# Five-tenant ringless meter socket

**Who and why**
- Electricians fitting out small mixed buildings need one outdoor cabinet that splits a service among five plug-in meters, each with room for the tenant's breaker.
- One tenant, a shop, must keep its supply while the utility changes its meter.

**Use**
- The utility seals each meter, each breaker compartment and the service compartment separately. Tenants reach their breaker handles without breaking a seal.

**Ratings**
- 120/240 V single phase, 60 Hz; 125 A continuous per tenant, 300 A in all; 22 kA fault.
- Outdoors, Type 3R. UL 414 and UL 50.
- Live metal to earthed metal: 9.5 mm or more through air.

**Must fit**
- Meters to ANSI C12.7: base 176.5 mm; upright blades 19 x 2.4 mm, columns 73 mm and rows 76 mm apart, reaching 34 mm behind the base. The shop's meter has a fifth, neutral blade midway in the lower row. Meters are pushed home with up to 445 N.
- Two-pole plug-on breakers, 25.4 mm a pole.
- Service cables, two lines and a neutral, 6 AWG to 350 kcmil, from above or below, with 305 mm of bending room; earth wires 14 to 2/0 AWG.
- Top entry: 3 in hub, 94 mm opening, four M6 screws on a 100 mm square. Bottom entry: 1 1/2 to 3 in conduit.
- Wire seals, 8 mm padlocks and barrel locks.

**Targets**
- At most 1500 wide, 900 high and 210 mm off the wall, without meters.
- At most 75 kg, and 4 kg for any cover.
- Keeping the shop supplied takes a hand force of 100 N at most.
- 2,000 a year, middle-priced: cost matters, but failures in the field cost more.

**Maker**
- An electrical enclosure firm with sheet-metal, press, welding, machining and paint shops, and suppliers of castings, mouldings, extrusions, springs, plating and fasteners.

## Design

## What the brief asks of the cabinet

Three loads size the metal.

- **Heat:** 125 A without a break at each meter, and 300 A in the common bars.
- **Fault:** 22 kA peaks near 48 kA. Two bars 60 mm apart then repel with 2e-7 x 48,400² / 0.06 = 7.8 kN per metre.
- **Hands:** 445 N on a meter, 100 N on the bypass, and prying at sealed covers.

Rain, seals and live work shape the rest.

## Five meters within 1500 x 900

| Choice | Taken | Rejected, and why |
|---|---|---|
| Arrangement | One row, breaker under each meter | One column: five 186 mm cover rims make 930 mm, over the height limit. Two rows: the upper tenants' wires must pass the lower sockets |
| Front | Eleven covers | One sheet: 1348 x 775 x 1.5 mm weighs 12 kg, and opening it exposes every compartment |
| Supply during a meter change | Lever that wedges copper blades into the jaws | Clip-on jumpers: live leads handled loose, and easily left on. Separate switch: a second set of contacts and connections |
| Jaw pressure | Steel spring round copper | Copper alone: it relaxes when warm |

Plain bays have a pitch of 210 mm, which leaves 24 mm between rims. The service bay is fourth from the left, so no meter is more than three bays from the feed. It is 254 mm wide, for two 40 mm risers at 180 mm centres with the lugs between them.

The service lugs stand about half way up. The neutral lug's lower edge is 306 mm above the floor, and the line lugs have 377 mm to the roof.

## From service cable to breaker

Two aluminium buses, 30 x 10 mm, cross all bays. At an M6 hole 240 mm² remains, so 300 A gives 1.25 A/mm². Five moulded supports hold them in troughs, at most 260 mm apart.

Aluminium straps, 24 x 3 mm, lead from them to the upper jaws. Others, up to 42 mm wide, lead from the lower jaws to the breaker stabs. The tightest aluminium is at the screw holes: 300 / 161 = 1.9 A/mm² in the 6 mm thick risers and 125 / 52 = 2.4 A/mm² in the straps, so the heat test must measure there. Each plain jaw is clamped with its strap on a brass sleeve moulded into its block or base. No plastic lies in that joint to creep. The aluminium strap does creep, and the screw's conical washer has to take that up, which heat cycling must prove.

The plain jaw is 1.5 mm copper. Its legs have 48 mm² between them at the spring's windows: 125 / 48 = 2.6 A/mm². The meter stops on earthed steel wings, 43 mm in front of the jaw's seat. Its blades then end 1 mm short of the jaw screw.

## Changing the shop's meter live

The shop's four live jaws are pairs of 3 mm copper leaves. An insulating rotor carries two copper blades, also 3 mm thick. Raising the lever through 90 degrees wedges them between the leaves. They are thicker than the meter's 2.4 mm, so they carry the current and also lift the leaves off the meter. At its rivet holes a blade keeps 39 mm²: 125 / 39 = 3.2 A/mm².

The lever hangs 165 mm below its axis. That socket therefore sits at 547 mm, not 494: at 494 the lever would end at 329 mm, below the shelf at 362.5. Raised, it stands about 128 mm in front of the cover's plane and outside the cover's opening, so the cover cannot go back on with the bypass closed.

Dry blades can take more than 100 N at the bare lever. An insulating tube, 250 mm long, therefore slips over the grip once the lever has swung clear of the case. It stops at the lever's shoulder and puts the hand 240 mm from the axis. Even against a pull at the bare lever's tip, 100 N falls to 100 x 165 / 240 = 69 N. Left on, the tube keeps the lever from swinging home and the cover from going on. Between meter changes it stands on a spring tongue at the left of the bay, 40 mm in front of the nearest strap. The tongue's knuckle snaps into a window in the tube's back, and a pull upward frees it. Whichever end goes onto the lever first, that window lies over the rubber grip or beyond the steel.

## Covers that seal one by one

Each cover tucks up behind the lip above it and hangs on a fixed hasp. A latch drops through the hasp and takes the seal. The meter cover's rim has a 166 mm opening, which traps the 176.5 mm base by 5 mm all round.

A cover over a meter can drop only 6 mm, so the roof laps it by 5. A rail behind, reaching 15 mm below the cover's top edge, stops driven rain. Side flanges dip into gutters that drain through the floor. The gutters are screwed to ties under the roof, so the roof cannot be sprung to free a sealed cover.

A hinged plastic flap covers each breaker handle. A steel twist-out closes the window until a breaker is fitted.

## Materials and processes at 2,000 a year

| Pieces | Material | Process | What it asks |
|---|---|---|---|
| Shell, roof, floor | Galvanised steel, 1.5 mm | Turret, brake, spot weld, powder | One bend radius, corner reliefs |
| Dividers, gutters, plain barriers, most bridges, plain lower covers | Same | Blanking die, brake | Holes clear of bends |
| Most one-off folded pieces | Same | Laser, brake | No tool of their own |
| Meter covers | Same | Blank, press, pierce | Sloped rim, round radii |
| Hasps, latches | Stainless 304 | Compound die | Flat profiles, short ears |
| Jaws, stabs | Tinned copper | Progressive die | Radii to suit the temper |
| Jaw springs | Stainless 301 | Multi-slide | Open bends |
| Handle spring | Stainless 301 | Laser, brake | Open bends |
| Straps, risers | Tinned aluminium 1350 | Die or laser, brake | Generous radii |
| Buses | Tinned aluminium 6101-T6 | Saw, drill, tap | Stock bar |
| Lugs | Tinned aluminium 6061-T6 | Extrude, saw, drill, tap | One section per size |
| Blocks, bases, supports, rotor | Glass polyester | Compression moulding | Draft, cored undersides |
| Flaps; clear shield | ASA; polycarbonate | Injection moulding | Even walls |
| Lever | Mild steel S235, zinc plated | Laser | Flat |
| Slip-on handle | Polycarbonate | Extrude, saw, mill | One even wall |

Sheet parts used four times or more earn a die: at least 8,000 a year. Screws, nuts, washers, moulded-in inserts, rivets, hinge pins, bus sleeves and the grommet are bought.

## Building it from the front

1. Weld bridges, barriers, dividers, floor, hasps, handle spring and roof into the shell. Powder coat it, with hasps, handle spring, threads and bonding faces masked.
2. Fit insulating throats, bus supports and sleeved buses.
3. Build each socket block with its jaws and straps on the bench, swing it through its throat and screw it down over the meter rest.
4. Fit the bypass base, its jaws, greased rotor, two meter rests and shield.
5. Fit breaker bases, stabs, neutral bus, service base, risers and lugs. The gutters go on last, as they close over the neutral bus.
6. Stow the slip-on handle, hang the covers and screw on the hub's closing plate.

## Check against the brief

| Target | Verdict |
|---|---|
| Five meters to C12.7, one with a fifth blade | Met: plain jaws at 73 x 76 mm; the shop's live jaws at 73 x 68 mm, to suit the rotor, still overlap 15 mm or more of each 19 mm blade |
| Shop supplied during a change | To be tested; the blades overlap each jaw by 7.5 mm |
| Hand force of 100 N | To be tested; estimate 80 N with greased blades. Dry ones can take more than 100 N at the bare lever; the slip-on handle brings 100 N down to 69 N or less |
| 125 A, 300 A, 22 kA, UL 414 | To be tested |
| 9.5 mm through air | Met: 11 mm at the tightest place, bus screw tip to divider |
| Type 3R, UL 50 | To be tested |
| 445 N on a meter | To be tested |
| 305 mm bending room | Met: 306 mm |
| Cables, hub, conduits, breakers | Met: 20 and 12 mm lug bores for 350 kcmil (17.3 mm) and 2/0 AWG (10.6 mm), 94 mm hub opening with four M6 nuts on a 100 mm square, knockouts for all four conduits, stabs at 25.4 mm |
| Separate seals, 8 mm padlocks, barrel locks | Met: eleven latches, eyes of 9 mm or more, a lock knockout in each meter cover |
| Breaker reached with seals intact | Met: the flap opens 135 degrees |
| 1500 x 900 x 210 mm | Met: 1360 x 803 x 183 mm over roof, latches, screws and flaps |
| 75 kg | Met: 64 kg. A 2 mm skin would add 2.6 m² x 0.5 mm x 7.85 = 10 kg and use up nearly all the margin |
| Cover of 4 kg | Met: the largest is 2.5 kg |
| 2,000 a year, middle price | Processes suit the volume; not costed: parts, tools and labour must be added up before release |

**Trade-offs I accept, save the dry bypass pull and the unspecified spring temper**

- The roof laps the meter covers by only 5 mm, so rain protection leans on the rail.
- The bars and service lugs carry 300 A, not five times 125 A. They rely on the tenants' peaks not coinciding. Should they coincide, 5 x 125 = 625 A would flow with no tenant's breaker tripping, so the electrician's calculated load for all five must stay within 300 A. On that condition the US code lets up to six breakers serve without a main.
- The bypass pull has little margin if the grease dries: at the bare lever the estimate stays under 100 N only up to a friction of 0.3. Dry tinned copper can exceed that, so the lever has an insulated slip-on handle, stowed in that bay and put on once the lever has swung clear of the case. With it the blades may resist 240 / 165 = 1.45 times as hard before the hand needs 100 N, but that pull also puts 24 Nm on lever and rotor. A pull test on dry blades must stay within 100 N and leave lever and rotor unhurt.
- The bypass springs work hard, at an estimated 800 MPa over the thicker blade. Half-hard 301 yields at about 760 MPa, so the strip must be specified full hard, at about 965 MPa; no temper is specified yet.
- The flaps close by their weight and have no catch.

I will not release the design until it has passed every test listed above, including the pull test on dry blades.

design.py (build123d, millimetres) builds the pieces and their assembly, and ends with product, the parts list, where each made piece names the folder of its shop programs. Its other words: bodies: what moves as one, the first standing still; joins: how the copies of a body hold; joints: a tree, each at 0 in the pose drawn; after: joints that move first; holds_by: the pair that keeps a setting, or hand, or load; stops: copies that meet at the end of a range; followers: pushed along until they touch; springs: their two ends; order: each copy with the way it comes from, and how far; show: about six seconds of the product at work; stands: false if it is held, hung or bolted down; mounted: what a wall, door or bench holds; comes_out: pulls right out; along: threaded on before the wire is fixed; flexes: a piece that bends as the hinge; carries: the load of its use; yearly: how many are made in a year; spec: the ratings, loads, sizes and flows of such a product; turn: leaves its place by turning; tools: tool points with their payload; harnesses: wires and cables with their ends, holds and runs, cut to length. Part 1 of 2:

FILE: design.py
"""Five-position ringless meter socket, 240 V, 125 A a position, with one lever bypass and five breaker provisions.

Pieces are drawn as they lie in the case on its back: x to the right, y up the wall, z out from the inside of the back.
Names that end in _X, _Y and _H are places along these three.
"""
from build123d import *


# Case
WIDTH, HEIGHT, DEPTH = 1348, 775, 152
SHEET, BEND, FLANGE, PLAY, DRAFT = 1.5, 2, 16, 0.3, 1
HALF = SHEET / 2
CORNER = BEND + SHEET
FACE_H = DEPTH - SHEET
LIP_H = FACE_H - SHEET - PLAY
WALL_Y, JOGGLE, JOGGLE_H = 769, 5, 123
EAVE, ROOF_LIP, ROOF_GAP, ROOF_LAP, ROOF_LAP_W = 6, 15, 2, 21, 1240
SIDE_FLANGE_H, ROOF_TAB_H = (6, JOGGLE_H - 3), (40, 110)
LIFT = 17  # the latch eyes hang this far under the case

# Bays, from the left: three plain, line, plain, bypass
PLAIN_W, LINE_W, BYPASS_W, GAP = 204, 254, 248, 6
COVER_W = [PLAIN_W, PLAIN_W, PLAIN_W, LINE_W, PLAIN_W, BYPASS_W]
BAY_X = [sum(COVER_W[:k]) + k * GAP + (w - WIDTH) / 2 for k, w in enumerate(COVER_W)]
GAP_X = [x + (w + GAP) / 2 for x, w in zip(BAY_X, COVER_W[:-1])]
PLAIN_X, LINE_X, BYPASS_X = BAY_X[:3] + BAY_X[4:5], BAY_X[3], BAY_X[5]
METER_X = PLAIN_X + [BYPASS_X]
METER_Y, BYPASS_Y = 494, 547

# Holes and small forms
M6, M6_CLEAR, NUT_AF, INSERT_L, CLINCH_HOLE, CLINCH_H = 6, 6.6, 10, 9, 8.7, 4
PILOT, PILOT_PLASTIC, CLEAR, WELL = 3.8, 4.2, 5.5, 12  # for tapping screws 4.8
PEG, PEG_H, PEG_HOLE, KNOCKOUT_H = 5, 0.8, 5.4, 1.2  # pushed so far, a knockout has broken free but for its tie

# Back
BOSS_D, BOSS_H, WALL_HOLE = 30, 4, 9
WALL_HOLES = [(x, y) for x in (-643, 643) for y in (37, 735)]
BLIND_BOSSES = [(x, 682) for x in (-538, -328, -118, 352, 602)] + [(LINE_X, 128), (LINE_X, 410)]

# Opening for a four-screw hub on 3 in conduit
HUB_H, HUB_HOLE, HUB_BOSS, HUB_RISE, HUB_PITCH, PLATE_W, PLATE_R = 72, 94, 100, 4, 100, 128, 12
NUT_BOSS, NUT_RISE = 14, HUB_RISE - PLAY  # lower than the hub's boss, so that the screws press hub or plate onto that
HUB_SCREWS = [(LINE_X + a * HUB_PITCH / 2, HUB_H + b * HUB_PITCH / 2) for a in (-1, 1) for b in (-1, 1)]
PLATE_SCREWS = [(way * HUB_PITCH / 2, way * HUB_PITCH / 2) for way in (-1, 1)]
# Knockouts to UL 50 for 2, 1 1/2, 3 and 2 1/2 in conduit and an earth wire: x, height, diameter
KNOCKOUTS = [(x + dx, 68, d) for x in METER_X for dx, d in ((-40, 62.7), (45, 50.4))] + [(LINE_X - 55, 68, 91.3), (LINE_X + 55, 68, 75.4), (LINE_X + 112, 20, 8)]

# Inner steelwork
DIVIDER_X, FOOT_X, FOOT_Y, FOOT_L = GAP / 2 + HALF, 14, (54, 410, 700), 36
GUTTER_W, GUTTER_H, GUTTER_SCREWS = 28, 131, [(-4, 80), (-4, 585), (5, 754)]  # two into the divider, one into the roof tie
FLOOR_TAB_H, BAFFLE_Y, TIE_W, TIE_L = (70, 125), 750, 14, 24
SHELF_Y, BARRIER_PEG_Y, PEG_X = 362.5, 372, 87
THROAT, THROAT_T, THROAT_SCREW_X, THROAT_WINDOW = (176, 44), 2, 80, (142, 29)
SOCKET_BRIDGE_H, SOCKET_BRIDGE_L, SOCKET_PEGS = 70.5, 76, [(-80, 0), (80, 0)]
BYPASS_BRIDGE_H, BYPASS_BRIDGE_L, BYPASS_PEGS = 20, 180, [(x, y) for x in (-107.5, 107.5) for y in (-46, 46)]
BREAKER_BRIDGE_H, BREAKER_BRIDGE_L, BREAKER_BRIDGE_Y = 60, 192, 224
BREAKER_PEGS = [(x, y) for x in (-PEG_X, PEG_X) for y in (-88, 88)]
SERVICE_BRIDGE_H, SERVICE_BRIDGE_L, SERVICE_PEGS = 25, 84, [(-96, 0), (96, 0)]
REST_X, REST_W, REST_EAR, REST_H = 79, 56, (9, 46), 148
WING_X, WING_T, WING_LEG, WING_SCREW = 82, 2, 18, (72, 65)
WING_SCREWS = [(a * WING_SCREW[0], b * WING_SCREW[1]) for a in (-1, 1) for b in (-1, 1)]
GROMMET, GROMMET_HOLE = (-40, 25), 6

# Covers; the rim traps a meter base of 176.5 to ANSI C12.7
COVER_FLANGE, PRESS_R, TUCK = 12, 3, 5  # swung out over a meter, a cover can drop 6: it is tucked in by less
COVER_TOP_Y, LINE_TOP_Y = HEIGHT - ROOF_LIP + TUCK, HEIGHT - ROOF_LIP + 11
RIM_FOOT, RIM_TOP, RIM_HOLE, RIM_RISE = 186, 181, 166, 11
SKIRT_Y, STEP_Y, STEP_L, STEP_OUT, STEP_SIDE = 335, 345, 8, 5, 2
LOWER_TOP_Y = SKIRT_Y + TUCK
WINDOW, WINDOW_Y, CURB, CURB_R, CURB_RISE = (52, 56), 260, (58, 62), 3, 2  # for a two-pole breaker; the curb leads rain round it
TWIST_SLIT, TWIST_TIE = 1.6, 5  # the ties bear a finger's 60 N at the edge, and yield to pliers
HASP_W, HASP_T, HASP_IN, HASP_OUT, HASP_SLOT = 40, 2, 27, 10, 2.4  # too narrow for a seal's wire to follow the latch
HASP_Y = SHELF_Y + HASP_T
UPPER_PIVOT, LOWER_PIVOT, LATCH_HUB = (28, 368), (31, 7.5), 7
EYE, EYE_OUT, EYE_Y, EYE_W, RING = 9, 12, 352, 15, (-30, -16.5)  # for a seal or a 5/16 in padlock
RIVET, RIVET_HOLE, SHOULDER, WAVE = 4, 4.2, 6, 0.7  # a wave washer behind each latch is pressed to this height
LOCK, LOCK_KNOCKOUT, LOCK_HOLE, LOCK_W = (68, 380), 14.3, 11, 26  # provision for a barrel lock

# Flip covers, about the hinge pin
HINGE_Y, HINGE_H, PIN, PIN_BARB, LEAF_T, LEAF_W, LEAF_L = 315, 9, 3, 3.2, 1, 90, 20
FLIP_W, FLIP_BELLY, FLIP_SIDE_R, FLIP_CHIN_R = 100, (53, -75), 600, 50
FLIP_TOP, FLIP_L, FLIP_RISE, FLIP_TOE, FLIP_WALL, EAR_T, EAR_R = -9, 198, 27, 9, 2.5, 4, 5
FLIP_CREST_Y, EARS = -55, [(way * (LEAF_W / 2 + PLAY + EAR_T / 2), 0) for way in (-1, 0, 1)]

# Meter jaws to ANSI C12.7: upright blades 19 x 2.4, 73 apart
JAW_X, JAW_Y, JAW_L, JAW_W, JAW_T, JAW_GAP, JAW_RISE = 36.5, 38, 19, 18, 1.5, 2, 37
SPRING_T, SPRING_R, CLIP_W, CLIP_H, CLIP_BACK, GUIDE_W, GUIDE_FLARE = 0.8, 3.2, 10, 17, 11.5, 9, 6
JAW_NUT, JAW_LEAF, SLEEVE_AF = (12, 18, 6), 12, 13
BLOCK_H, SEAT_H, HUMP_H, DECK = SOCKET_BRIDGE_H + SHEET, 102, 116, 4  # blades may reach 34 behind the meter rest
BLOCK_W, BLOCK_L, BLOCK_SCREW_Y, FOOT = 27, 104, 17, 5
BLOCK_SCREWS = [(x, y) for x in (-JAW_X, JAW_X) for y in (-BLOCK_SCREW_Y, BLOCK_SCREW_Y)]
BLOCK_JAWS = [(0, -JAW_Y), (0, JAW_Y)]

# Bars, straps and lugs
BAR_W, BAR_T, BUS_Y, BUS_H, NEUTRAL_Y = 30, 10, (650, 710), 53, 172
BUS_ENDS, NEUTRAL_ENDS, NOTCH_W = (-622, 618), (-632, 632), BAR_W + 4
SUPPORT_X, SUPPORT_Y, SUPPORT_H, SUPPORT_SCREW_Y = -8, sum(BUS_Y) / 2, 20, 63
STRAP_W, STRAP_T, STRAP_R, LOAD_W = 24, 3, 4, 42
STRAP_END = JAW_L / 2
TANG, TAIL, NEUTRAL_LUG_X, BOND_X, EARTH_X = 7, 9, 15, -45, -35
RISER_W, RISER_T, RISER_R, SERVICE_PITCH, BUS_SLEEVE_L, BUS_SLEEVE_T = 40, 6, 9, 18, 130, 1
# The service lugs stand half way up the line bay: 305 of bending room to roof and floor, to UL 414
SERVICE_Y, SERVICE_BASE, SERVICE_BASE_SCREWS = 352, (222, 76), [(-55, -5), (55, -5)]
TERMINALS = [(-90, 26), (90, 26), (15, -26)]  # line 1, line 2 and neutral
SERVICE_BOLTS = [(x + way * SERVICE_PITCH / 2, y) for x, y in TERMINALS for way in (-1, 1)]
SERVICE_LUG = dict(x=43, w=30, rise=50, length=36, bore=20, bore_h=24, screw=16, screw_l=30)  # 6 AWG to 350 kcmil
SMALL_LUG = dict(x=17, w=18, rise=28, length=22, bore=12, bore_h=10, screw=10, screw_l=20)  # 14 to 2/0 AWG
EARTH_Y = NEUTRAL_Y - (BAR_W + SMALL_LUG["length"]) / 2 - PLAY  # the bar's edge keeps the earth lugs from turning
ELECTRODE_X = LINE_X + TERMINALS[2][0] + RISER_W / 2 + TAIL + PLAY  # as the neutral riser does the one on the bar
WIRE_X = BYPASS_X - 84  # the fifth jaw's wire ends on the neutral bus, beside the bridge

# Stabs for plug-on breakers of 25.4 a pole
STAB_Y, STAB_H, STAB_T, STAB_RISE, POLE, BREAKER_L = 290, 85, 2.5, 22, 25.4, 76
BASE_W, BASE_L, BASE_Y, BASE_SCREWS, HOOK_W = 104, 96, -32, [(0, -24), (0, -50)], 12
HOOK_Y, STAB_BOLTS = STRAP_END - BREAKER_L, [(-JAW_X, 0), (JAW_X, 0)]

# Bypass
ROTOR_H, ROTOR_D, JOURNAL, COLLAR, THRUST_X = 114, 30, 18, 4, 80.7
BLADE_L, BLADE_W, BLADE_T, BEVEL, BLADE_FLOAT, HOLDER_L = 51, 20, 3, 5, 0.5, 19  # it turns between the meter's blades
BLADE_RIVET, BLADE_HOLE, BLADE_RIVETS = 2, 2.1, [(0, -11.5), (0, 11.5)]
POST_Y, POST_T, POST_BOLT_X, POST_EARS, FLARE_H, FLARE = 34, 3, 54, (32, 16), 136, (3, 5.5)
POST_TOE, POST_FOOT_H = POST_BOLT_X - JAW_X + 10, BUS_H + STRAP_T + POST_T
POST_CLIP_W, POST_CLIP_H, POST_CLIP_BACK, POST_PEG_H = 20, 108.5, 17.5, 98
POST_BOLTS = [(x, y) for x in (-POST_BOLT_X, POST_BOLT_X) for y in (-POST_Y, POST_Y)]
SADDLE_X, SADDLE_T, SADDLE_H = 73, 11, ROTOR_H + JOURNAL / 2 + 0.2
SHIELD_SCREWS = [(x, y) for x in (-SADDLE_X, SADDLE_X) for y in (-18, 18)]
SHIELD_W, SHIELD_L, SHIELD_T, SHIELD_H, SHIELD_TOE = 120, 124, 2.5, 146, SADDLE_X + SADDLE_T / 2
BYPASS_SCREWS = [(x, y) for x in (-78, 78) for y in (-44, 44)]
FIFTH_JAW, FIFTH_BOLT = (0, -JAW_Y), (0, -78)
LEVER_X, LEVER_T, LEVER_W, LEVER_HUB, LEVER_CRANK, LEVER_L, KEY, KEY_Y = 95, 3, 14, 19, 20, 165, (6, 9), 10.5  # it swings 5 clear of a meter's base
LEVER_HOLE, GRIP_L, GRIP_WALL, GRIP_STRETCH = 11.5, 112, 2, 0.6
GRIP = [size + 2 * GRIP_WALL - GRIP_STRETCH for size in (LEVER_T, LEVER_W)]
HANDLE_BORE, HANDLE_WALL, HANDLE_L = (18, 7), 2, 250  # it slips over the grip, up to the lever's shoulder
HANDLE_X, HANDLE_H, HANDLE_CATCH = -99, 134, 36  # stowed between gutter and meter rest, and caught so far above the shelf
HORN_T, HORN_L, HORN_Y, HORN_H, HORN_WALL_H = 12, 44, (-62, 48), 146, 86  # the lever's stops

CUT = Mode.SUBTRACT
UP = (Align.CENTER, Align.CENTER, Align.MIN)
ACROSS = {"x": (Plane.YZ, Vector(1, 0, 0)), "y": (Plane.XZ, Vector(0, 1, 0)), "z": (Plane.XY, Vector(0, 0, 1))}


# Features, each added to the piece being built

def prism(sketch, axis, start, end, mode=Mode.ADD):
    """A sketch in the two other coordinates, extruded along the axis."""
    plane, way = ACROSS[axis]
    extrude(Pos(way * start) * (plane * sketch), end - start, dir=way, mode=mode)


def rounded(points, r):
    """The edges of a polyline whose corners are arcs of radius r."""
    points = [Vector(p) for p in points]
    ends = [points[0]]
    with BuildLine() as path:
        for before, corner, after in zip(points, points[1:], points[2:]):
            a, b = (corner - before).normalized(), (after - corner).normalized()
            setback = r * (a - b).length / (a + b).length
            Line(ends[-1], corner - a * setback)
            ends.append(corner + b * setback)
            TangentArc(corner - a * setback, ends[-1], tangent=a)
        Line(ends[-1], points[-1])
    return path.edges()


def strip(edges, axis, start, end, t):
    """Sheet of thickness t about a centre line."""
    with BuildSketch() as section:
        trace(edges, t)
    prism(section.sketch, axis, start, end)


def fold(points, axis, start, end, t=SHEET, r=BEND):
    """Bent sheet through the corners of its centre line."""
    strip(rounded(points, r + t / 2), axis, start, end, t)


def both(points):
    """The right half of a symmetric line, from the middle outward, with its left half before it."""
    return [(-x, y) for x, y in reversed(points)] + list(points)


def outline(points, r=0):
    with BuildSketch() as sketch:
        with BuildLine():
            Polyline(*points, close=True)
        make_face()
        if r:
            fillet(sketch.vertices(), r)
    return sketch.sketch


def holes(d, places, axis="z", start=-WIDTH, end=WIDTH, mode=CUT):
    with BuildSketch() as sketch, Locations(*places):
        Circle(d / 2)
    prism(sketch.sketch, axis, start, end, mode)


def windows(size, places, r=0, axis="z", start=-WIDTH, end=WIDTH, mode=CUT):
    with BuildSketch() as sketch, Locations(*places):
        RectangleRounded(*size, r) if r else Rectangle(*size)
    prism(sketch.sketch, axis, start, end, mode)


def drafted(size, places, start, end, r=1.5, mode=Mode.ADD, draft=DRAFT):
    """Moulded pads or pockets, round or oblong, that narrow from start to end."""
    with BuildPart() as pad:
        with BuildSketch():
            RectangleRounded(*size, r) if isinstance(size, tuple) else Circle(size / 2)
        extrude(amount=abs(end - start), taper=draft)
    add([Pos(x, y, start) * Rot(180 * (end < start), 0, 0) * pad.part for x, y in places], mode=mode)


def half_shears(d, places, axis, under, rise=PEG_H, t=SHEET):
    """Discs pushed part of the way through the sheet: pegs and knockouts."""
    holes(d, places, axis, under + t, under + t + rise, Mode.ADD)
    holes(d, places, axis, under, under + rise)


def embosses(d, rise, face, places):
    for level, mode in ((face, Mode.ADD), (face.offset(-SHEET), CUT)):
        with Locations(level), Locations(*places):
            Cone(d / 2 + rise, d / 2, rise, align=UP, mode=mode)


def insert_form(flats):
    """A hexagon with a groove, its top at z = 0."""
    with BuildPart() as insert:
        with BuildSketch(Plane.XY, Plane.XY.offset(-2 * INSERT_L / 3)):
            RegularPolygon(flats / 2, 6, major_radius=False)
        extrude(amount=-INSERT_L / 3)
        holes(flats - 1, [(0, 0)], "z", -INSERT_L, 0, Mode.ADD)
    return insert.part


def inserts(places, top, flats=NUT_AF):
    """They lie flush, so a joint that carries current is clamped on metal alone."""
    return [Pos(x, y, top) * insert_form(flats) for x, y in places]


def hollow_base(size, middle, deck, screws, bolts):
    """A moulded deck on a rim, with wells for its fixing screws and inserts for the bolts."""
    drafted(size, [middle], 0, deck, 6)
    drafted(tuple(side - 2 * DECK for side in size), [middle], 0, deck - DECK, 2, CUT)
    drafted(WELL + 2 * DECK, screws, deck - DECK, 0)
    drafted(WELL, screws, deck, FOOT, mode=CUT)
    drafted(2 * NUT_AF, bolts, deck - DECK, deck - INSERT_L)
    add(inserts(bolts, deck), mode=CUT)
    drafted(CLEAR, screws, FOOT, 0, mode=CUT)


# Case

PEGS = ([(x + FOOT_X, y) for x in GAP_X for y in FOOT_Y[:2]]
        + [(x + dx, METER_Y + dy) for x in PLAIN_X for dx, dy in SOCKET_PEGS]
        + [(BYPASS_X + dx, BYPASS_Y + dy) for dx, dy in BYPASS_PEGS]
        + [(x + dx, BREAKER_BRIDGE_Y + dy) for x in METER_X for dx, dy in BREAKER_PEGS]
        + [(LINE_X + dx, SERVICE_Y + dy) for dx, dy in SERVICE_PEGS]
        + [(x + dx, BARRIER_PEG_Y) for x in METER_X for dx in (-PEG_X, PEG_X)])


def make_shell():
    side = WIDTH / 2 - HALF
    with BuildPart() as shell:
        fold(both([(side, -HALF), (side, JOGGLE_H), (side - JOGGLE, JOGGLE_H + 2 * JOGGLE), (side - JOGGLE, LIP_H)]), "y", 0, WALL_Y)
        for way in (-1, 1):  # tabs for the roof's spot welds
            fold([(way * side, WALL_Y), (way * side, HEIGHT - SHEET - HALF), (way * (side - FLANGE), HEIGHT - SHEET - HALF)], "z", *ROOF_TAB_H)
        embosses(BOSS_D, BOSS_H, Plane((0, 0, -SHEET), (1, 0, 0), (0, 0, -1)), [(x, -y) for x, y in WALL_HOLES + BLIND_BOSSES])
        holes(WALL_HOLE, WALL_HOLES)
        half_shears(PEG, PEGS, "z", -SHEET)  # they locate the welded pieces
    return shell.part


def make_roof():
    """Its top lies at y = 0."""
    side, back, front = WIDTH / 2 + EAVE, -2 * SHEET, FACE_H + ROOF_GAP + SHEET
    reach = side - CORNER - 1
    with BuildPart() as roof:
        fold([(-ROOF_LIP, back + HALF), (-HALF, back + HALF), (-HALF, front - HALF), (-ROOF_LIP, front - HALF)], "x", -reach, reach)
        fold(both([(side - HALF, -HALF), (side - HALF, -ROOF_LIP)]), "z", back + CORNER + 1, front - CORNER - 1)
        windows((ROOF_LAP_W, ROOF_LAP - ROOF_LIP), [(0, -(ROOF_LAP + ROOF_LIP) / 2)], start=back, end=back + SHEET, mode=Mode.ADD)
        embosses(HUB_BOSS, HUB_RISE, Plane.ZX, [(HUB_H, LINE_X)])
        embosses(NUT_BOSS, NUT_RISE, Plane.ZX, [(h, x) for x, h in HUB_SCREWS])  # the nuts are pressed in from below
        holes(HUB_HOLE, [(LINE_X, HUB_H)], "y")
        holes(CLINCH_HOLE, HUB_SCREWS, "y")
    return roof.part


def make_roof_rail():
    """Welded under the roof, it stiffens the front edge and stops rain that is driven over the covers"""
    top, front, end = HEIGHT - SHEET - HALF, LIP_H - HALF, WIDTH / 2 - JOGGLE - 2 * SHEET
    with BuildPart() as rail:
        fold([(top, LIP_H - FLANGE), (top, front), (BAFFLE_Y, front)], "x", -end, end)
        windows((GUTTER_W + 2, 10), [(x, LIP_H) for x in GAP_X], 1, "y")
    return rail.part


def make_roof_tie():
    """Welded under the roof, it holds that to a gutter's top"""
    top, front, (x, y) = HEIGHT - SHEET - HALF, GUTTER_H - HALF, GUTTER_SCREWS[2]
    with BuildPart() as tie:
        fold([(top, front - TIE_L), (top, front), (y - TIE_W / 2, front)], "x", x - TIE_W / 2, x + TIE_W / 2)
        holes(PILOT, [(x, y)])
    return tie.part


def plate_form(inset, below=-PLAY):
    """The closing plate's outside, or with an inset its inside; it seats on the hub's boss, its skirt just clear of the roof."""
    with BuildPart() as form:
        windows((PLATE_W - 2 * inset,) * 2, [(0, 0)], PLATE_R - inset, start=-below, end=HUB_RISE + SHEET - inset, mode=Mode.ADD)
        fillet(form.edges().group_by(Axis.Z)[-1], PRESS_R + SHEET - inset)
    return form.part


def make_closing_plate():
    with BuildPart() as plate:
        add(plate_form(0))
        add(plate_form(SHEET), mode=CUT)
        holes(M6_CLEAR, PLATE_SCREWS)
    return plate.part


def make_floor():
    side, front = WIDTH / 2 - SHEET - HALF, LIP_H - 4  # the front flange clears the latch rivets
    with BuildPart() as floor:
        fold([(FLANGE, HALF), (HALF, HALF), (HALF, front), (FLANGE, front)], "x", JOGGLE - side, side - JOGGLE)
        fold(both([(side, HALF), (side, FLANGE)]), "z", *SIDE_FLANGE_H)
        windows((GUTTER_W + 2, 42), [(x, GUTTER_H + 20) for x in GAP_X], axis="y")  # the gutters drain here
        for d in {d for _, _, d in KNOCKOUTS}:
            half_shears(d, [(x, h) for x, h, size in KNOCKOUTS if size == d], "y", 0, KNOCKOUT_H)
    return floor.part


def make_divider():
    """About the gap between two covers; low at the top, where it carries the buses"""
    step, foot, root = SUPPORT_Y - 76, FOOT_X + 8, SHEET + CORNER + 0.5
    with BuildPart() as divider:
        fold([(DIVIDER_X, CORNER + 1), (DIVIDER_X, GUTTER_H - HALF), (-GUTTER_W / 2 + 1, GUTTER_H - HALF)], "y", SHEET, step)
        fold([(DIVIDER_X, CORNER + 1), (DIVIDER_X, SUPPORT_H - HALF), (SUPPORT_X - 10, SUPPORT_H - HALF)], "y", step, WALL_Y)
        windows((3, 20), [(step + 1.5, SUPPORT_H + 5)], axis="x")
        for y in FOOT_Y:
            fold([(foot, HALF), (DIVIDER_X, HALF), (DIVIDER_X, CORNER + 1)], "y", y - FOOT_L / 2, y + FOOT_L / 2)
        windows((2 * root, FLOOR_TAB_H[1] - FLOOR_TAB_H[0] + 20), [(0, sum(FLOOR_TAB_H) / 2)], axis="x")
        fold([(DIVIDER_X, root), (DIVIDER_X, SHEET + HALF), (DIVIDER_X + FLANGE, SHEET + HALF)], "z", *FLOOR_TAB_H)  # the floor hangs on this tab
        windows((NOTCH_W, 2 * (GUTTER_H - BREAKER_BRIDGE_H + 2)), [(NEUTRAL_Y, GUTTER_H)], 2, "x")
        holes(PEG_HOLE, [(FOOT_X, y) for y in FOOT_Y[:2]])
        holes(PILOT, GUTTER_SCREWS[:2] + [(SUPPORT_X, SUPPORT_Y + y) for y in (-SUPPORT_SCREW_Y, SUPPORT_SCREW_Y)])
    return divider.part


def make_gutter():
    with BuildPart() as gutter:
        fold(both([(GUTTER_W / 2 - HALF, GUTTER_H + HALF), (GUTTER_W / 2 - HALF, LIP_H)]), "y", 0, WALL_Y)
        holes(CLEAR, GUTTER_SCREWS)
    return gutter.part


def make_notch_cover():
    """Welded to the gutter's back, it shuts the divider's notch over the neutral bus"""
    leg = DIVIDER_X + SHEET + 2 * PLAY
    with BuildPart() as cover:
        fold([(CORNER - GUTTER_W / 2, GUTTER_H - HALF), (leg, GUTTER_H - HALF), (leg, BREAKER_BRIDGE_H + BAR_T + 1)], "y", 1 - NOTCH_W / 2, NOTCH_W / 2 - 1)
    return cover.part


def barrier(width, beyond, wire=False):
    """The shelf between meter and breaker, its top at y = 0; the lower cover tucks behind its stepped front rail"""
    left, right, rail = SHEET - width / 2, width / 2 + beyond, (width + GAP - GUTTER_W) / 2 - 1
    step, lip = STEP_Y - SHELF_Y, FACE_H + 4 * PLAY + HALF
    with BuildPart() as shelf:
        fold([(left + HALF, -FLANGE), (left + HALF, -HALF), (right - HALF, -HALF), (right - HALF, -FLANGE)], "z", *SIDE_FLANGE_H)
        fold([(FLANGE + 2, HALF), (-HALF, HALF), (-HALF, 10)], "x", -PEG_X - 7, PEG_X + 7)
        fold([(-HALF, 100), (-HALF, LIP_H - HALF), (step + 4.5, LIP_H - HALF), (step - 2.5, lip), (SKIRT_Y - SHELF_Y, lip)], "x", -rail, rail)
        windows((right - left - 2 * CORNER - 1, 20), [((left + right) / 2, GUTTER_H - 12.5)], 0, "y", -SHEET, 0, Mode.ADD)  # fills the front corners
        if wire:
            holes(GROMMET_HOLE, [GROMMET], "y")
        windows(THROAT_WINDOW, [(0, STAB_H + STRAP_T / 2)], 4, "y")
        holes(PILOT, [(x, STAB_H + STRAP_T / 2) for x in (-THROAT_SCREW_X, THROAT_SCREW_X)], "y")
        holes(PEG_HOLE, [(x, BARRIER_PEG_Y - SHELF_Y) for x in (-PEG_X, PEG_X)])
    return shelf.part


def make_barrier():
    return barrier(PLAIN_W, GAP)


def make_bypass_barrier():
    return barrier(BYPASS_W, -SHEET, wire=True)


def make_lock_bracket():
    """A barrel lock through the cover's knockout catches behind this hole"""
    eye, face = LOCK[1] - SHELF_Y, LIP_H - 3
    with BuildPart() as bracket:
        fold([(HALF, face - LOCK_W), (HALF, face), (eye + LOCK_HOLE, face)], "x", -LOCK_W / 2, LOCK_W / 2)
        holes(LOCK_HOLE, [(0, eye)])
    return bracket.part


def make_throat():
    """Keeps the load straps off the barrier"""
    with BuildPart() as throat:
        windows(THROAT, [(0, 0)], 4, start=0, end=THROAT_T, mode=Mode.ADD)
        windows((LOAD_W + 3, 2 * STRAP_T), [(-JAW_X, 0), (JAW_X, 0)], 1)
        holes(CLEAR, [(-THROAT_SCREW_X, 0), (THROAT_SCREW_X, 0)])
    return throat.part


def hat(rise, length, pegs):
    """A bridge on two feet, located by pegs of the back."""
    leg, toe = pegs[-1][0] - 12, pegs[-1][0] + 8
    fold(both([(leg, rise - HALF), (leg, HALF), (toe, HALF)]), "y", -length / 2, length / 2)
    holes(PEG_HOLE, pegs)


def make_socket_bridge():
    with BuildPart() as bridge:
        hat(SOCKET_BRIDGE_H, SOCKET_BRIDGE_L, SOCKET_PEGS)
        holes(PILOT, BLOCK_SCREWS)
    return bridge.part


def make_bypass_bridge():
    with BuildPart() as bridge:
        hat(BYPASS_BRIDGE_H, BYPASS_BRIDGE_L, BYPASS_PEGS)
        holes(PILOT, BYPASS_SCREWS + WING_SCREWS)
    return bridge.part


def make_service_bridge():
    with BuildPart() as bridge:
        hat(SERVICE_BRIDGE_H, SERVICE_BRIDGE_L, SERVICE_PEGS)
        holes(PILOT, SERVICE_BASE_SCREWS)
    return bridge.part


def make_breaker_bridge():
    with BuildPart() as bridge:
        hat(BREAKER_BRIDGE_H, BREAKER_BRIDGE_L, BREAKER_PEGS)
        holes(PILOT, [(x, STAB_Y + y - BREAKER_BRIDGE_Y) for x, y in BASE_SCREWS])
        holes(CLINCH_HOLE, [(BOND_X, NEUTRAL_Y - BREAKER_BRIDGE_Y), (EARTH_X, EARTH_Y - BREAKER_BRIDGE_Y)])
    return bridge.part


def make_meter_rest():
    """The meter's base stops on the edges of its two wings."""
    rise = REST_H - SOCKET_BRIDGE_H
    with BuildPart() as rest:
        fold(both([(REST_X, HALF), (REST_X, rise)]), "y", -REST_W / 2, REST_W / 2)
        for way in (-1, 1):
            wing = both([(REST_W / 2 + 2, REST_X), (REST_EAR[1], REST_X - REST_EAR[0])])
            fold([(way * x, y) for y, x in wing], "z", 30, rise)
        holes(CLEAR, BLOCK_SCREWS)
    return rest.part


def make_bypass_rest():
    """One of the two wings on which the bypass position's meter stops; it stands astride base and rotor"""
    (x, y), foot, slot = WING_SCREW, BYPASS_BRIDGE_H + WING_T / 2, ROTOR_D / 2 + 2
    inner, outer, knee = y - WING_LEG / 2, y + WING_LEG / 2, HORN_WALL_H + 4
    with BuildPart() as rest:
        fold([(x - CLEAR, foot), (WING_X, foot), (WING_X, REST_H)], "y", -outer, outer, WING_T)
        side = [(slot, ROTOR_H + slot), (slot, knee), (inner, knee), (inner, 0), (outer, 0), (outer, knee + WING_LEG), (REST_W / 2 + 6, REST_H)]
        prism(outline(both(side), 3), "x", 0, LEVER_X, Mode.INTERSECT)
        holes(CLEAR, [(x, -y), (x, y)])
    return rest.part


# Covers, their outer faces at z = 0

def cover_form(width, meter_y, inset, below=COVER_FLANGE, past=0):
    """A meter cover's outside, or with an inset its inside: face, stepped skirt and rim."""
    shift = inset / 4
    with BuildPart() as form:
        for y, stepped in ((SKIRT_Y - past, 1), (STEP_Y - shift, 1), (STEP_Y + STEP_L - shift, 0), (COVER_TOP_Y + past, 0)):
            with BuildSketch(Plane.XZ.offset(-y)) as section:
                with Locations((0, -below)):
                    Rectangle(width + 2 * (stepped * STEP_SIDE - inset), below + stepped * STEP_OUT - inset, align=(Align.CENTER, Align.MIN))
                fillet(section.vertices().group_by(Axis.Y)[-1], PRESS_R + SHEET - inset)
        loft(ruled=True)
        foot, top = RIM_FOOT / 2 - 0.8 * inset, RIM_TOP / 2 - 0.8 * inset
        with BuildSketch(Plane.XZ.offset(-meter_y)) as rim:
            with Locations((0, -inset)):
                Polygon((0, -2), (foot + 4, -2), (foot + 4, 0), (foot, 0), (top, RIM_RISE), (0, RIM_RISE), align=None)
            for x, r in ((foot, PRESS_R + inset), (top, PRESS_R + SHEET - inset)):
                fillet(rim.vertices().filter_by_position(Axis.X, x - 0.01, x + 0.01), r)
        revolve(axis=Axis((0, meter_y, 0), (0, 0, 1)))
        holes(LOCK_KNOCKOUT, [LOCK], start=-inset - PLAY)  # a knockout: sheared in the blank but for its tie, and pressed back nearly flush
    return form.part


def cover_slot():
    """The meter cover hangs on its hasp by this; the short leg passes the hasp's ear."""
    side, low, ear = HASP_W / 2 + PLAY, SHELF_Y - BEND, EYE_Y - EYE_W / 2 - 1.5
    return [(side, low), (side, HASP_Y), (-side - 1, HASP_Y), (-side - 1, ear), (HASP_T + 1 - side, ear), (HASP_T + 1 - side, low)]


def meter_cover(width, meter_y):
    with BuildPart() as cover:
        add(cover_form(width, meter_y, 0))
        add(cover_form(width, meter_y, SHEET), mode=CUT)
        holes(RIM_HOLE, [(0, meter_y)])
        holes(RIVET_HOLE, [UPPER_PIVOT])
        prism(outline(cover_slot(), PLAY), "z", -DEPTH, DEPTH, CUT)
    return cover.part


def make_meter_cover():
    return meter_cover(PLAIN_W, METER_Y)


def make_bypass_meter_cover():
    return meter_cover(BYPASS_W, BYPASS_Y)


def flat_cover(width, top=LOWER_TOP_Y, window=WINDOW, curb=False):
    with BuildPart() as cover:
        fold(both([(width / 2 - HALF, -HALF), (width / 2 - HALF, -COVER_FLANGE)]), "y", -HASP_T, top)
        windows((HASP_W + 1, 10), [(0, -5)])  # the notch stands on the hasp
        holes(RIVET_HOLE, [LOWER_PIVOT])
        if curb:
            for under, mode in ((0, Mode.ADD), (-SHEET, CUT)):
                drafted(tuple(size + 2 * CURB_RISE for size in CURB), [(0, WINDOW_Y)], under, under + CURB_RISE, CURB_R + CURB_RISE, mode, 45)
        if window:
            with BuildSketch(), Locations((0, WINDOW_Y)):  # a twist-out on two ties guards the stabs until a breaker is fitted
                RectangleRounded(*window, 1 + TWIST_SLIT)
                RectangleRounded(*(side - 2 * TWIST_SLIT for side in window), 1, mode=CUT)
                Rectangle(TWIST_TIE, window[1], mode=CUT)
            extrude(amount=COVER_FLANGE, both=True, mode=CUT)
    return cover.part


def make_lower_cover():
    return flat_cover(PLAIN_W, curb=True)


def make_bypass_lower_cover():
    return flat_cover(BYPASS_W, curb=True)


def make_line_cover():
    return flat_cover(LINE_W, LINE_TOP_Y, window=None)


def hasp_plate(out, length, slots):
    """The cover's face crosses it at y = 0."""
    windows((HASP_W, HASP_IN + out), [(0, (HASP_IN - out) / 2)], 5, start=0, end=HASP_T, mode=Mode.ADD)
    windows((length, HASP_SLOT), [(x, -WAVE - HALF) for x in slots], 1)


def make_hasp():
    with BuildPart() as hasp:
        hasp_plate(HASP_OUT, 25, [0])
    return hasp.part


def make_meter_hasp():
    """Its left edge is turned down as an ear for the seal"""
    ear, root, eye, out = (HASP_T - HASP_W) / 2, HASP_T + BEND + 1 - HASP_W / 2, EYE_Y - SHELF_Y, EYE_OUT + EYE_W / 2
    with BuildPart() as hasp:
        hasp_plate(out, 9, [-6, 12])
        windows((12, 2 * EYE_W + 5), [(root - 6, -out)], 1)
        fold([(root, HASP_T / 2), (ear, HASP_T / 2), (ear, eye - EYE_W / 2)], "y", -out, EYE_W - out, HASP_T)
        fillet(hasp.edges().filter_by(Axis.X).group_by(Axis.Z)[0], 7)
        holes(EYE, [(-EYE_OUT, eye)], "x")
    return hasp.part


def latch_arm(arch, under):
    """About its rivet: an arched arm, whose lower edge runs through the points of under."""
    with BuildSketch() as plan:
        with BuildLine():
            ThreePointArc((0, LATCH_HUB - 1), arch, under[0])
            add(rounded([*under, (0, 2 - LATCH_HUB)], 0.9))
            Line((0, 2 - LATCH_HUB), (0, LATCH_HUB - 1))
        make_face()
        fillet(plan.vertices().sort_by_distance(under[0])[0], 4)
        Circle(LATCH_HUB)
        Circle(SHOULDER / 2 + 0.1, mode=CUT)
    prism(plan.sketch, "z", 0, SHEET)


def make_meter_latch():
    """Two tongues drop through the hasp. Its ear slides down beside the hasp's, so a seal through both eyes is in shear"""
    seat, eye, out = HASP_Y - UPPER_PIVOT[1], EYE_Y - UPPER_PIVOT[1], EYE_OUT - WAVE
    edge, ear = seat + 1, -UPPER_PIVOT[0] - HASP_W / 2 - PLAY - HALF
    with BuildPart() as latch:
        latch_arm((-22, 8), [(-45, 6), (-45, edge), (-37, edge), (-34, -15), (-29.5, -15), (-32, seat), (-19, seat), (-16, -10.5), (-12, -10.5), (-13.5, edge), (-6, edge)])
        fold([(-40, HALF), (ear, HALF), (ear, out)], "y", edge, edge + 7)
        with BuildSketch(Plane.YZ.offset(ear)), Locations(((eye + edge) / 2, out)):
            SlotCenterToCenter(edge - eye, EYE_W)
        extrude(amount=HALF, both=True)
        holes(EYE, [(eye, out)], "x")
    return latch.part


def make_lower_latch():
    """Its ring passes through the hasp and hangs free under the case, for the seal."""
    seat = -LOWER_PIVOT[1]
    with BuildPart() as latch:
        latch_arm((-20, 9), [(-40, 1), (-35, -15), (-25, -15), (-24, seat), (-10, seat)])
        holes(EYE_W + 1, [RING], "z", 0, SHEET, Mode.ADD)
        holes(EYE + 1, [RING])
    return latch.part


def make_hinge_leaf():
    """Spot welded to the lower cover, close to its bend; two knuckles are curled round the pin."""
    curl = (PIN + LEAF_T + PLAY) / 2
    with BuildLine() as centre:
        add(rounded([(-LEAF_L, LEAF_T / 2), (curl, LEAF_T / 2), (curl, HINGE_H)], 1.5 * LEAF_T))
        CenterArc((0, HINGE_H), curl, 0, 270)
    with BuildPart() as leaf:
        strip(centre.edges(), "x", -LEAF_W / 2, LEAF_W / 2, LEAF_T)
        windows((EAR_T + 2, 12), [(0, 1)], 1)
        holes(3, [(0, -15)])  # pilot for the die
    return leaf.part


def flip_form(inset):
    """The flip cover's outside, or with an inset its inside."""
    with BuildPart() as form:
        with BuildSketch() as plan:
            with Locations((0, FLIP_CHIN_R - FLIP_L)):
                Rectangle(2 * FLIP_W, FLIP_L + FLIP_TOP - FLIP_CHIN_R - inset, align=(Align.CENTER, Align.MIN))
                Circle(FLIP_CHIN_R - inset)
            for centre in both([(FLIP_SIDE_R - FLIP_BELLY[0], FLIP_BELLY[1])]):
                with Locations(Location(centre, 90)):
                    Circle(FLIP_SIDE_R - inset, mode=Mode.INTERSECT)
            fillet(plan.vertices().group_by(Axis.Y)[0], 20 - inset)
            fillet(plan.vertices().group_by(Axis.Y)[-1], 5 - inset)
        extrude(amount=FLIP_RISE + 1)
        draft(form.faces().sort_by(Axis.Z)[1:-1], Plane.XY, 2 * DRAFT)
        with BuildSketch(mode=Mode.PRIVATE) as side:
            with BuildLine():
                crest, toe = (FLIP_CREST_Y, FLIP_RISE - inset), (-FLIP_L - 1, FLIP_TOE - inset)
                Polyline(toe, (toe[0], 0), (0, 0), (0, crest[1]), crest)
                TangentArc(crest, toe, tangent=(-1, 0))
            make_face()
        prism(side.sketch, "x", -FLIP_W, FLIP_W, Mode.INTERSECT)
        fillet([e for e in form.edges() if e.bounding_box().min.Z > 1 and abs(e.center().Y - crest[0]) > 1], 3.5 - inset)
    return form.part


def make_flip_cover():
    with BuildPart() as flip:
        add(flip_form(0))
        with BuildPart() as ears:
            drafted((EAR_T, 30), EARS, HINGE_H, FLIP_RISE, 1)
            drafted((EAR_T, 30), EARS, HINGE_H, 0, 1)
            with BuildSketch(Plane.YZ), Locations((0, HINGE_H)):
                Circle(EAR_R)
                Polygon((FLIP_TOP - 3, -EAR_R), (0, -EAR_R), (0.6 * EAR_R, 0.8 * EAR_R), (FLIP_TOP - 3, 14), align=None)
            extrude(amount=FLIP_W, both=True, mode=Mode.INTERSECT)
        add(flip_form(FLIP_WALL), mode=CUT)
        holes(PIN, [(0, HINGE_H)], "x")
        prism(outline(both([(2, 0), (PIN / 2, HINGE_H)])), "x", -EAR_T, EAR_T, CUT)  # the middle ear straddles the pin
        windows((LEAF_W + 1, 10), [(0, FLIP_TOP)], start=0, end=LEAF_T + PLAY)  # room for the leaf
        windows((16, 12), [(0, -FLIP_L)], start=0, end=2.5)  # finger notch
    return flip.part


# Plain sockets

def make_socket_block():
    seat, hump = SEAT_H - BLOCK_H, HUMP_H - BLOCK_H
    screws = [(0, -BLOCK_SCREW_Y), (0, BLOCK_SCREW_Y)]
    with BuildPart() as block:
        drafted((BLOCK_W, BLOCK_L), [(0, 0)], 0, hump, 3)
        for way in (-1, 1):  # the step keeps jaw and strap from turning
            drafted((40, 40), [(0, way * (JAW_Y - STRAP_END - 2 * PLAY + 20))], hump, seat, mode=CUT)
        drafted(WELL, screws, hump, FOOT, mode=CUT)
        drafted((13, 13), [(0, 0)], hump, FOOT, mode=CUT)
        drafted((19, 19), BLOCK_JAWS, 0, seat - INSERT_L, 4, CUT)
        drafted(CLEAR, screws, FOOT, 0, mode=CUT)
        add(inserts(BLOCK_JAWS, seat, SLEEVE_AF), mode=CUT)
    return block.part


def make_jaw():
    """Both legs roll inward into leaves; the rolls lead the meter blade in."""
    leg, leaf = (JAW_W - JAW_T) / 2, (JAW_GAP + JAW_T) / 2
    roll_h = JAW_RISE - (leg - leaf + JAW_T) / 2
    with BuildLine() as centre:
        add(rounded(both([(leg, JAW_T / 2), (leg, roll_h)]), 1.5 * JAW_T))
        for way in (-1, 1):
            TangentArc((way * leg, roll_h), (way * leaf, roll_h), tangent=(0, 1))
            Line((way * leaf, roll_h), (way * leaf, roll_h - JAW_LEAF))
    with BuildPart() as jaw:
        strip(centre.edges(), "y", -JAW_L / 2, JAW_L / 2, JAW_T)
        holes(M6 + 0.2, [(0, 0)], end=JAW_T)
        for way in (-1, 1):  # the spring catches in these
            windows((3, CLIP_W + 2), [(0, CLIP_H + CLIP_W / 2)], 0.8, "x", way * leg - JAW_T, way * leg + JAW_T)
    return jaw.part


def c_clip(across, back, width):
    """Bent closer than it sits, it squeezes a jaw's legs; its knuckles catch in their windows"""
    leg = (across + SPRING_T) / 2
    fold(both([(leg + 2.5, back), (leg - 0.8, 0), (leg + 1.2, -4.5)]), "z", 0, width, SPRING_T, SPRING_R)


def make_jaw_spring():
    """Its flared tab leads in a meter that is offered too high or too low."""
    with BuildPart() as clip:
        c_clip(JAW_W, CLIP_BACK, CLIP_W)
        fold([(CLIP_BACK, CLIP_W), (CLIP_BACK, CLIP_W + 3), (CLIP_BACK + GUIDE_FLARE, JAW_RISE - CLIP_H + 1)], "x", -GUIDE_W / 2, GUIDE_W / 2, SPRING_T, SPRING_R)
    return clip.part


def strap(run, bends, width=STRAP_W, t=STRAP_T, r=STRAP_R, end=STRAP_END):
    """A bar for holes at y = 0 and at y = run, which the caller cuts; bends are corners of its underside."""
    way = end if run > 0 else -end
    points = [(-way, bends[0][1]), *bends, (run + way, bends[-1][1])]
    fold([(y, h + t / 2) for y, h in points], "x", -width / 2, width / 2, t, r)


def stepped_strap(run, step, low):
    """From under a jaw down to a bolt"""
    with BuildPart() as bar:
        strap(run, [(step, SEAT_H), (step, low)])
        holes(M6_CLEAR, [(0, 0), (0, run)])
    return bar.part


LINE_RUNS = [y - METER_Y - JAW_Y for y in BUS_Y]
BYPASS_RUNS = [y - BYPASS_Y - POST_Y for y in BUS_Y]
LOAD_RUN, BYPASS_LOAD_RUN, DROP = STAB_Y - METER_Y + JAW_Y, STAB_Y - BYPASS_Y + POST_Y, 20


def make_short_line_strap():
    return stepped_strap(LINE_RUNS[0], LINE_RUNS[0] - DROP, BUS_H)


def make_long_line_strap():
    return stepped_strap(LINE_RUNS[1], LINE_RUNS[1] - DROP, BUS_H)


def make_load_strap():
    neck, wide = STRAP_W / 2, LOAD_W / 2
    with BuildPart() as bar:
        strap(LOAD_RUN, [(-24, SEAT_H), (-54, STAB_H)], LOAD_W)
        plan = [(neck, STRAP_END), (neck, 4), (wide, -14), (wide, LOAD_RUN + 50), (neck, LOAD_RUN + 25), (neck, LOAD_RUN - STRAP_END)]
        prism(outline(both(plan), 2), "z", 0, DEPTH, Mode.INTERSECT)
        holes(M6_CLEAR, [(0, 0), (0, LOAD_RUN)])
    return bar.part


# Breaker provision

def make_breaker_base():
    """About the stabs' bolts. The breaker's heel goes under the hooks, and it swings down onto the stabs and the rails."""
    deck, bed = STAB_H - BREAKER_BRIDGE_H, STAB_H - BREAKER_BRIDGE_H + STRAP_T + STAB_T
    poles, front, heel = (-POLE / 2, POLE / 2), -STRAP_END - PLAY - DECK / 2, HOOK_Y - DECK / 2
    with BuildPart() as base:
        hollow_base((BASE_W, BASE_L), (0, BASE_Y), deck, BASE_SCREWS, STAB_BOLTS)
        drafted((BASE_W - 8, DECK), [(0, front)], deck, bed)
        drafted((DECK, front - heel), both([(POLE - 2.5, (front + heel) / 2)]), deck, bed)  # they bear it from end to end
        drafted((2 * POLE + DECK, DECK), [(0, heel)], deck, bed + 9)
        windows((HOOK_W, 6), [(x, HOOK_Y + 1) for x in poles], start=bed + 6, end=bed + 9, mode=Mode.ADD)
        add(hook_cores(), mode=CUT)
    return base.part


def hook_cores():
    """The windows under the breaker base's hooks."""
    deck = STAB_H - BREAKER_BRIDGE_H
    with BuildPart() as cores:
        drafted((HOOK_W + 3, 7), [(x, HOOK_Y + 2.8) for x in (-POLE / 2, POLE / 2)], deck - DECK, deck + STRAP_T + STAB_T + 6, 0.8)
    return cores.part


def make_stab():
    """About its bolt; the blade stands at the pole's centre."""
    blade = POLE / 2 - JAW_X
    with BuildPart() as stab:
        fold([(STRAP_W / 2, STAB_T / 2), (blade, STAB_T / 2), (blade, STAB_RISE)], "y", -STRAP_END, STRAP_END, STAB_T, STAB_T)
        fillet(stab.edges().filter_by(Axis.X).group_by(Axis.Z)[-1], 4)
        holes(M6_CLEAR, [(0, 0)])
    return stab.part


# Buses and lugs

def service_screws(k):
    return [LINE_X + x for x, _ in SERVICE_BOLTS[2 * k:2 * k + 2]]


BUS_TAPS = [[x + way * JAW_X for x in PLAIN_X] + [BYPASS_X + way * POST_BOLT_X] + service_screws(k) for k, way in enumerate((-1, 1))]
BUS_FIXINGS = [x + SUPPORT_X for x in GAP_X]
NEUTRAL_TAPS = [x + NEUTRAL_LUG_X + dx for x in METER_X for dx in (0, SERVICE_PITCH)] + service_screws(2) + [ELECTRODE_X, WIRE_X]
NEUTRAL_BONDS = [x + BOND_X for x in METER_X]


def bus(ends, taps, fixings, clear):
    with BuildPart() as bar:
        windows((BAR_W, BAR_T), [(0, BAR_T / 2)], 0, "x", *ends, Mode.ADD)
        holes(M6, [(x, 0) for x in taps])
        holes(clear, [(x, 0) for x in fixings])
    return bar.part


def make_lower_bus():
    return bus(BUS_ENDS, BUS_TAPS[0], BUS_FIXINGS, CLEAR)


def make_upper_bus():
    return bus(BUS_ENDS, BUS_TAPS[1], BUS_FIXINGS, CLEAR)


def make_neutral_bus():
    return bus(NEUTRAL_ENDS, NEUTRAL_TAPS, NEUTRAL_BONDS, M6_CLEAR)


def make_bus_support():
    """The bars lie in two troughs, whose walls take the fault forces."""
    seat = BUS_H - BAR_T - SUPPORT_H
    bars = [(0, y - SUPPORT_Y) for y in BUS_Y]
    with BuildPart() as support:
        drafted((20, 2 * SUPPORT_SCREW_Y + 16), [(0, 0)], 0, FOOT, 4)
        drafted((18, 106), [(0, 0)], FOOT, seat + 6, 3)
        drafted((30, BAR_W + 0.6), bars, seat + 6, seat, mode=CUT)
        drafted((10, 46), [(0, 0)], 0, seat - DECK, mode=CUT)
        drafted((10, 12), [(0, -43), (0, 43)], 0, seat - DECK, mode=CUT)
        drafted(PILOT_PLASTIC, bars, seat, seat - 13.5, mode=CUT, draft=0.6)
        drafted(CLEAR, [(0, -SUPPORT_SCREW_Y), (0, SUPPORT_SCREW_Y)], FOOT, 0, mode=CUT)
    return support.part


def make_service_base():
    with BuildPart() as base:
        hollow_base(SERVICE_BASE, (0, 0), BUS_H - SERVICE_BRIDGE_H, SERVICE_BASE_SCREWS, SERVICE_BOLTS)
    return base.part


def riser(k, bends=()):
    """From a service lug to its bus; bends are measured from the bus."""
    run = (*BUS_Y, NEUTRAL_Y)[k] - SERVICE_Y - TERMINALS[k][1]
    with BuildPart() as bar:
        if bends:
            strap(run, [(run + y, h) for y, h in bends], RISER_W, RISER_T, RISER_R, BAR_W / 2)
        else:
            windows((RISER_W, run + BAR_W), [(0, run / 2)], start=BUS_H, end=BUS_H + RISER_T, mode=Mode.ADD)
        holes(M6_CLEAR, both([(SERVICE_PITCH / 2, 0), (SERVICE_PITCH / 2, run)]))
    return bar.part


def make_short_riser():
    return riser(0)


def make_long_riser():
    """It arches over the lower bus."""
    return riser(1, [(-110, BUS_H), (-84, BUS_H + 24), (-46, BUS_H + 24), (-20, BUS_H)])


def make_neutral_riser():
    return riser(2, [(55, BUS_H), (22, BREAKER_BRIDGE_H + BAR_T)])


def lug_section(x, w, rise, bore, bore_h, **_):
    with BuildSketch() as section:
        add(outline([(-TAIL, 0), (x + w / 2, 0), (x + w / 2, rise), (x - w / 2, rise), (x - w / 2, TANG), (-TAIL, TANG)], 0.8))
        with Locations((x, bore_h)):
            Circle(bore / 2, mode=CUT)
    return section.sketch


def lug(size, screws):
    """An extruded set-screw lug, about its first fixing hole."""
    with BuildPart() as body:
        prism(lug_section(**size), "y", -size["length"] / 2, size["length"] / 2)
        holes(size["screw"], [(size["x"], 0)], start=size["bore_h"])
        holes(M6_CLEAR, [(x, 0) for x in screws])
    return body.part


def make_service_lug():
    return lug(SERVICE_LUG, (0, SERVICE_PITCH))


def make_small_lug():
    return lug(SMALL_LUG, (0,))


# Bypass socket, about the meter's axis. The lever wedges two blades into the four jaws; they are thicker than the meter's,
# so they take over first the current and then the springs' grip, and the meter is free

def bypass_inserts():
    return inserts(POST_BOLTS + [FIFTH_BOLT], BUS_H) + inserts([FIFTH_JAW], SEAT_H, SLEEVE_AF)


def make_bypass_base():
    low, floor = BYPASS_BRIDGE_H, BYPASS_BRIDGE_H + FOOT
    bolts, bore, horn_x = POST_BOLTS + [FIFTH_BOLT], JOURNAL + 0.4, LEVER_X + LEVER_T / 2
    with BuildPart() as base:
        drafted((208, 108), [(0, 0)], low, floor, 8)
        drafted((36, 50), [(0, FIFTH_BOLT[1] + 8)], low, floor, 4)
        drafted((32, 29), bolts, floor, BUS_H, 3)  # pedestals
        drafted((22, 3.5), [(x, y - (STRAP_END + 2) * y / POST_Y) for x, y in POST_BOLTS], BUS_H, BUS_H + STRAP_T + 2 * POST_T)  # keep the jaws square
        drafted((20, 21), bolts, low, BUS_H - INSERT_L, mode=CUT)
        drafted((30, 30), [FIFTH_JAW], floor, SEAT_H, 4)  # tower of the fifth jaw
        drafted((22, 22), [FIFTH_JAW], low, SEAT_H - INSERT_L, 4, CUT)
        add(bypass_inserts(), mode=CUT)
        drafted((7, 36), [(0, 34)], floor, 130, 2.5)  # phase barrier
        drafted((SADDLE_T + 1, 60), [(-SADDLE_X, 0), (SADDLE_X, 0)], floor, SADDLE_H, draft=DRAFT / 2)
        for x in (-SADDLE_X, SADDLE_X):  # rotor bearings
            holes(bore, [(0, ROTOR_H)], "x", x - SADDLE_T, x + SADDLE_T)
            prism(outline(both([(bore / 2, ROTOR_H), (bore / 2 + 0.2, SADDLE_H)])), "x", x - SADDLE_T, x + SADDLE_T, CUT)
        for y, top in zip(HORN_Y, (ROTOR_H + LEVER_CRANK - GRIP[1] / 2, HORN_H)):  # two horns stop the lever
            drafted((HORN_T, HORN_L), [(horn_x, y)], low, top, draft=DRAFT / 2)
        drafted((2 * DECK, HORN_Y[1] - HORN_Y[0]), [(horn_x, sum(HORN_Y) / 2)], floor, HORN_WALL_H, draft=DRAFT / 2)
        drafted((horn_x - SADDLE_X, 6), [((horn_x + SADDLE_X) / 2, y) for y in (-20, 20)], floor, HORN_WALL_H, draft=DRAFT / 2)  # tie their wall to the bearing
        drafted(CLEAR, BYPASS_SCREWS, floor, low, mode=CUT)
        drafted(PILOT_PLASTIC, SHIELD_SCREWS, SADDLE_H, SADDLE_H - 12, mode=CUT, draft=0.6)
    return base.part

def jaw_half(side, peg=True):
    """One of a bypass jaw's two leaves, about the meter blade's plane; the outer one stands on the inner one's foot. The bypass blade enters at an ear."""
    leaf, foot = side * (JAW_GAP + POST_T) / 2, POST_FOOT_H + side * POST_T / 2
    with BuildPart() as half:
        fold([(POST_TOE, foot), (leaf, foot), (leaf, FLARE_H), (leaf + side * FLARE[0], FLARE_H + FLARE[1])], "y", -JAW_L / 2, JAW_L / 2, POST_T, POST_T)
        windows(POST_EARS, [(0, ROTOR_H)], 2, "x", leaf - POST_T / 2, leaf + POST_T / 2, Mode.ADD)
        windows((3, POST_CLIP_W + 1), [(0, POST_CLIP_H + POST_CLIP_W / 2)], 0.5, "x")  # the spring catches in this
        if peg:
            half_shears(PEG, [(0, POST_PEG_H)], "x", leaf + side * POST_T / 2, -side * JAW_GAP / 2, -side * POST_T)  # keeps the empty jaw ajar
        holes(M6_CLEAR, [(POST_BOLT_X - JAW_X, 0)])
    return half.part


def make_bypass_jaw():
    return jaw_half(1)


def make_bypass_leaf():
    return jaw_half(-1)
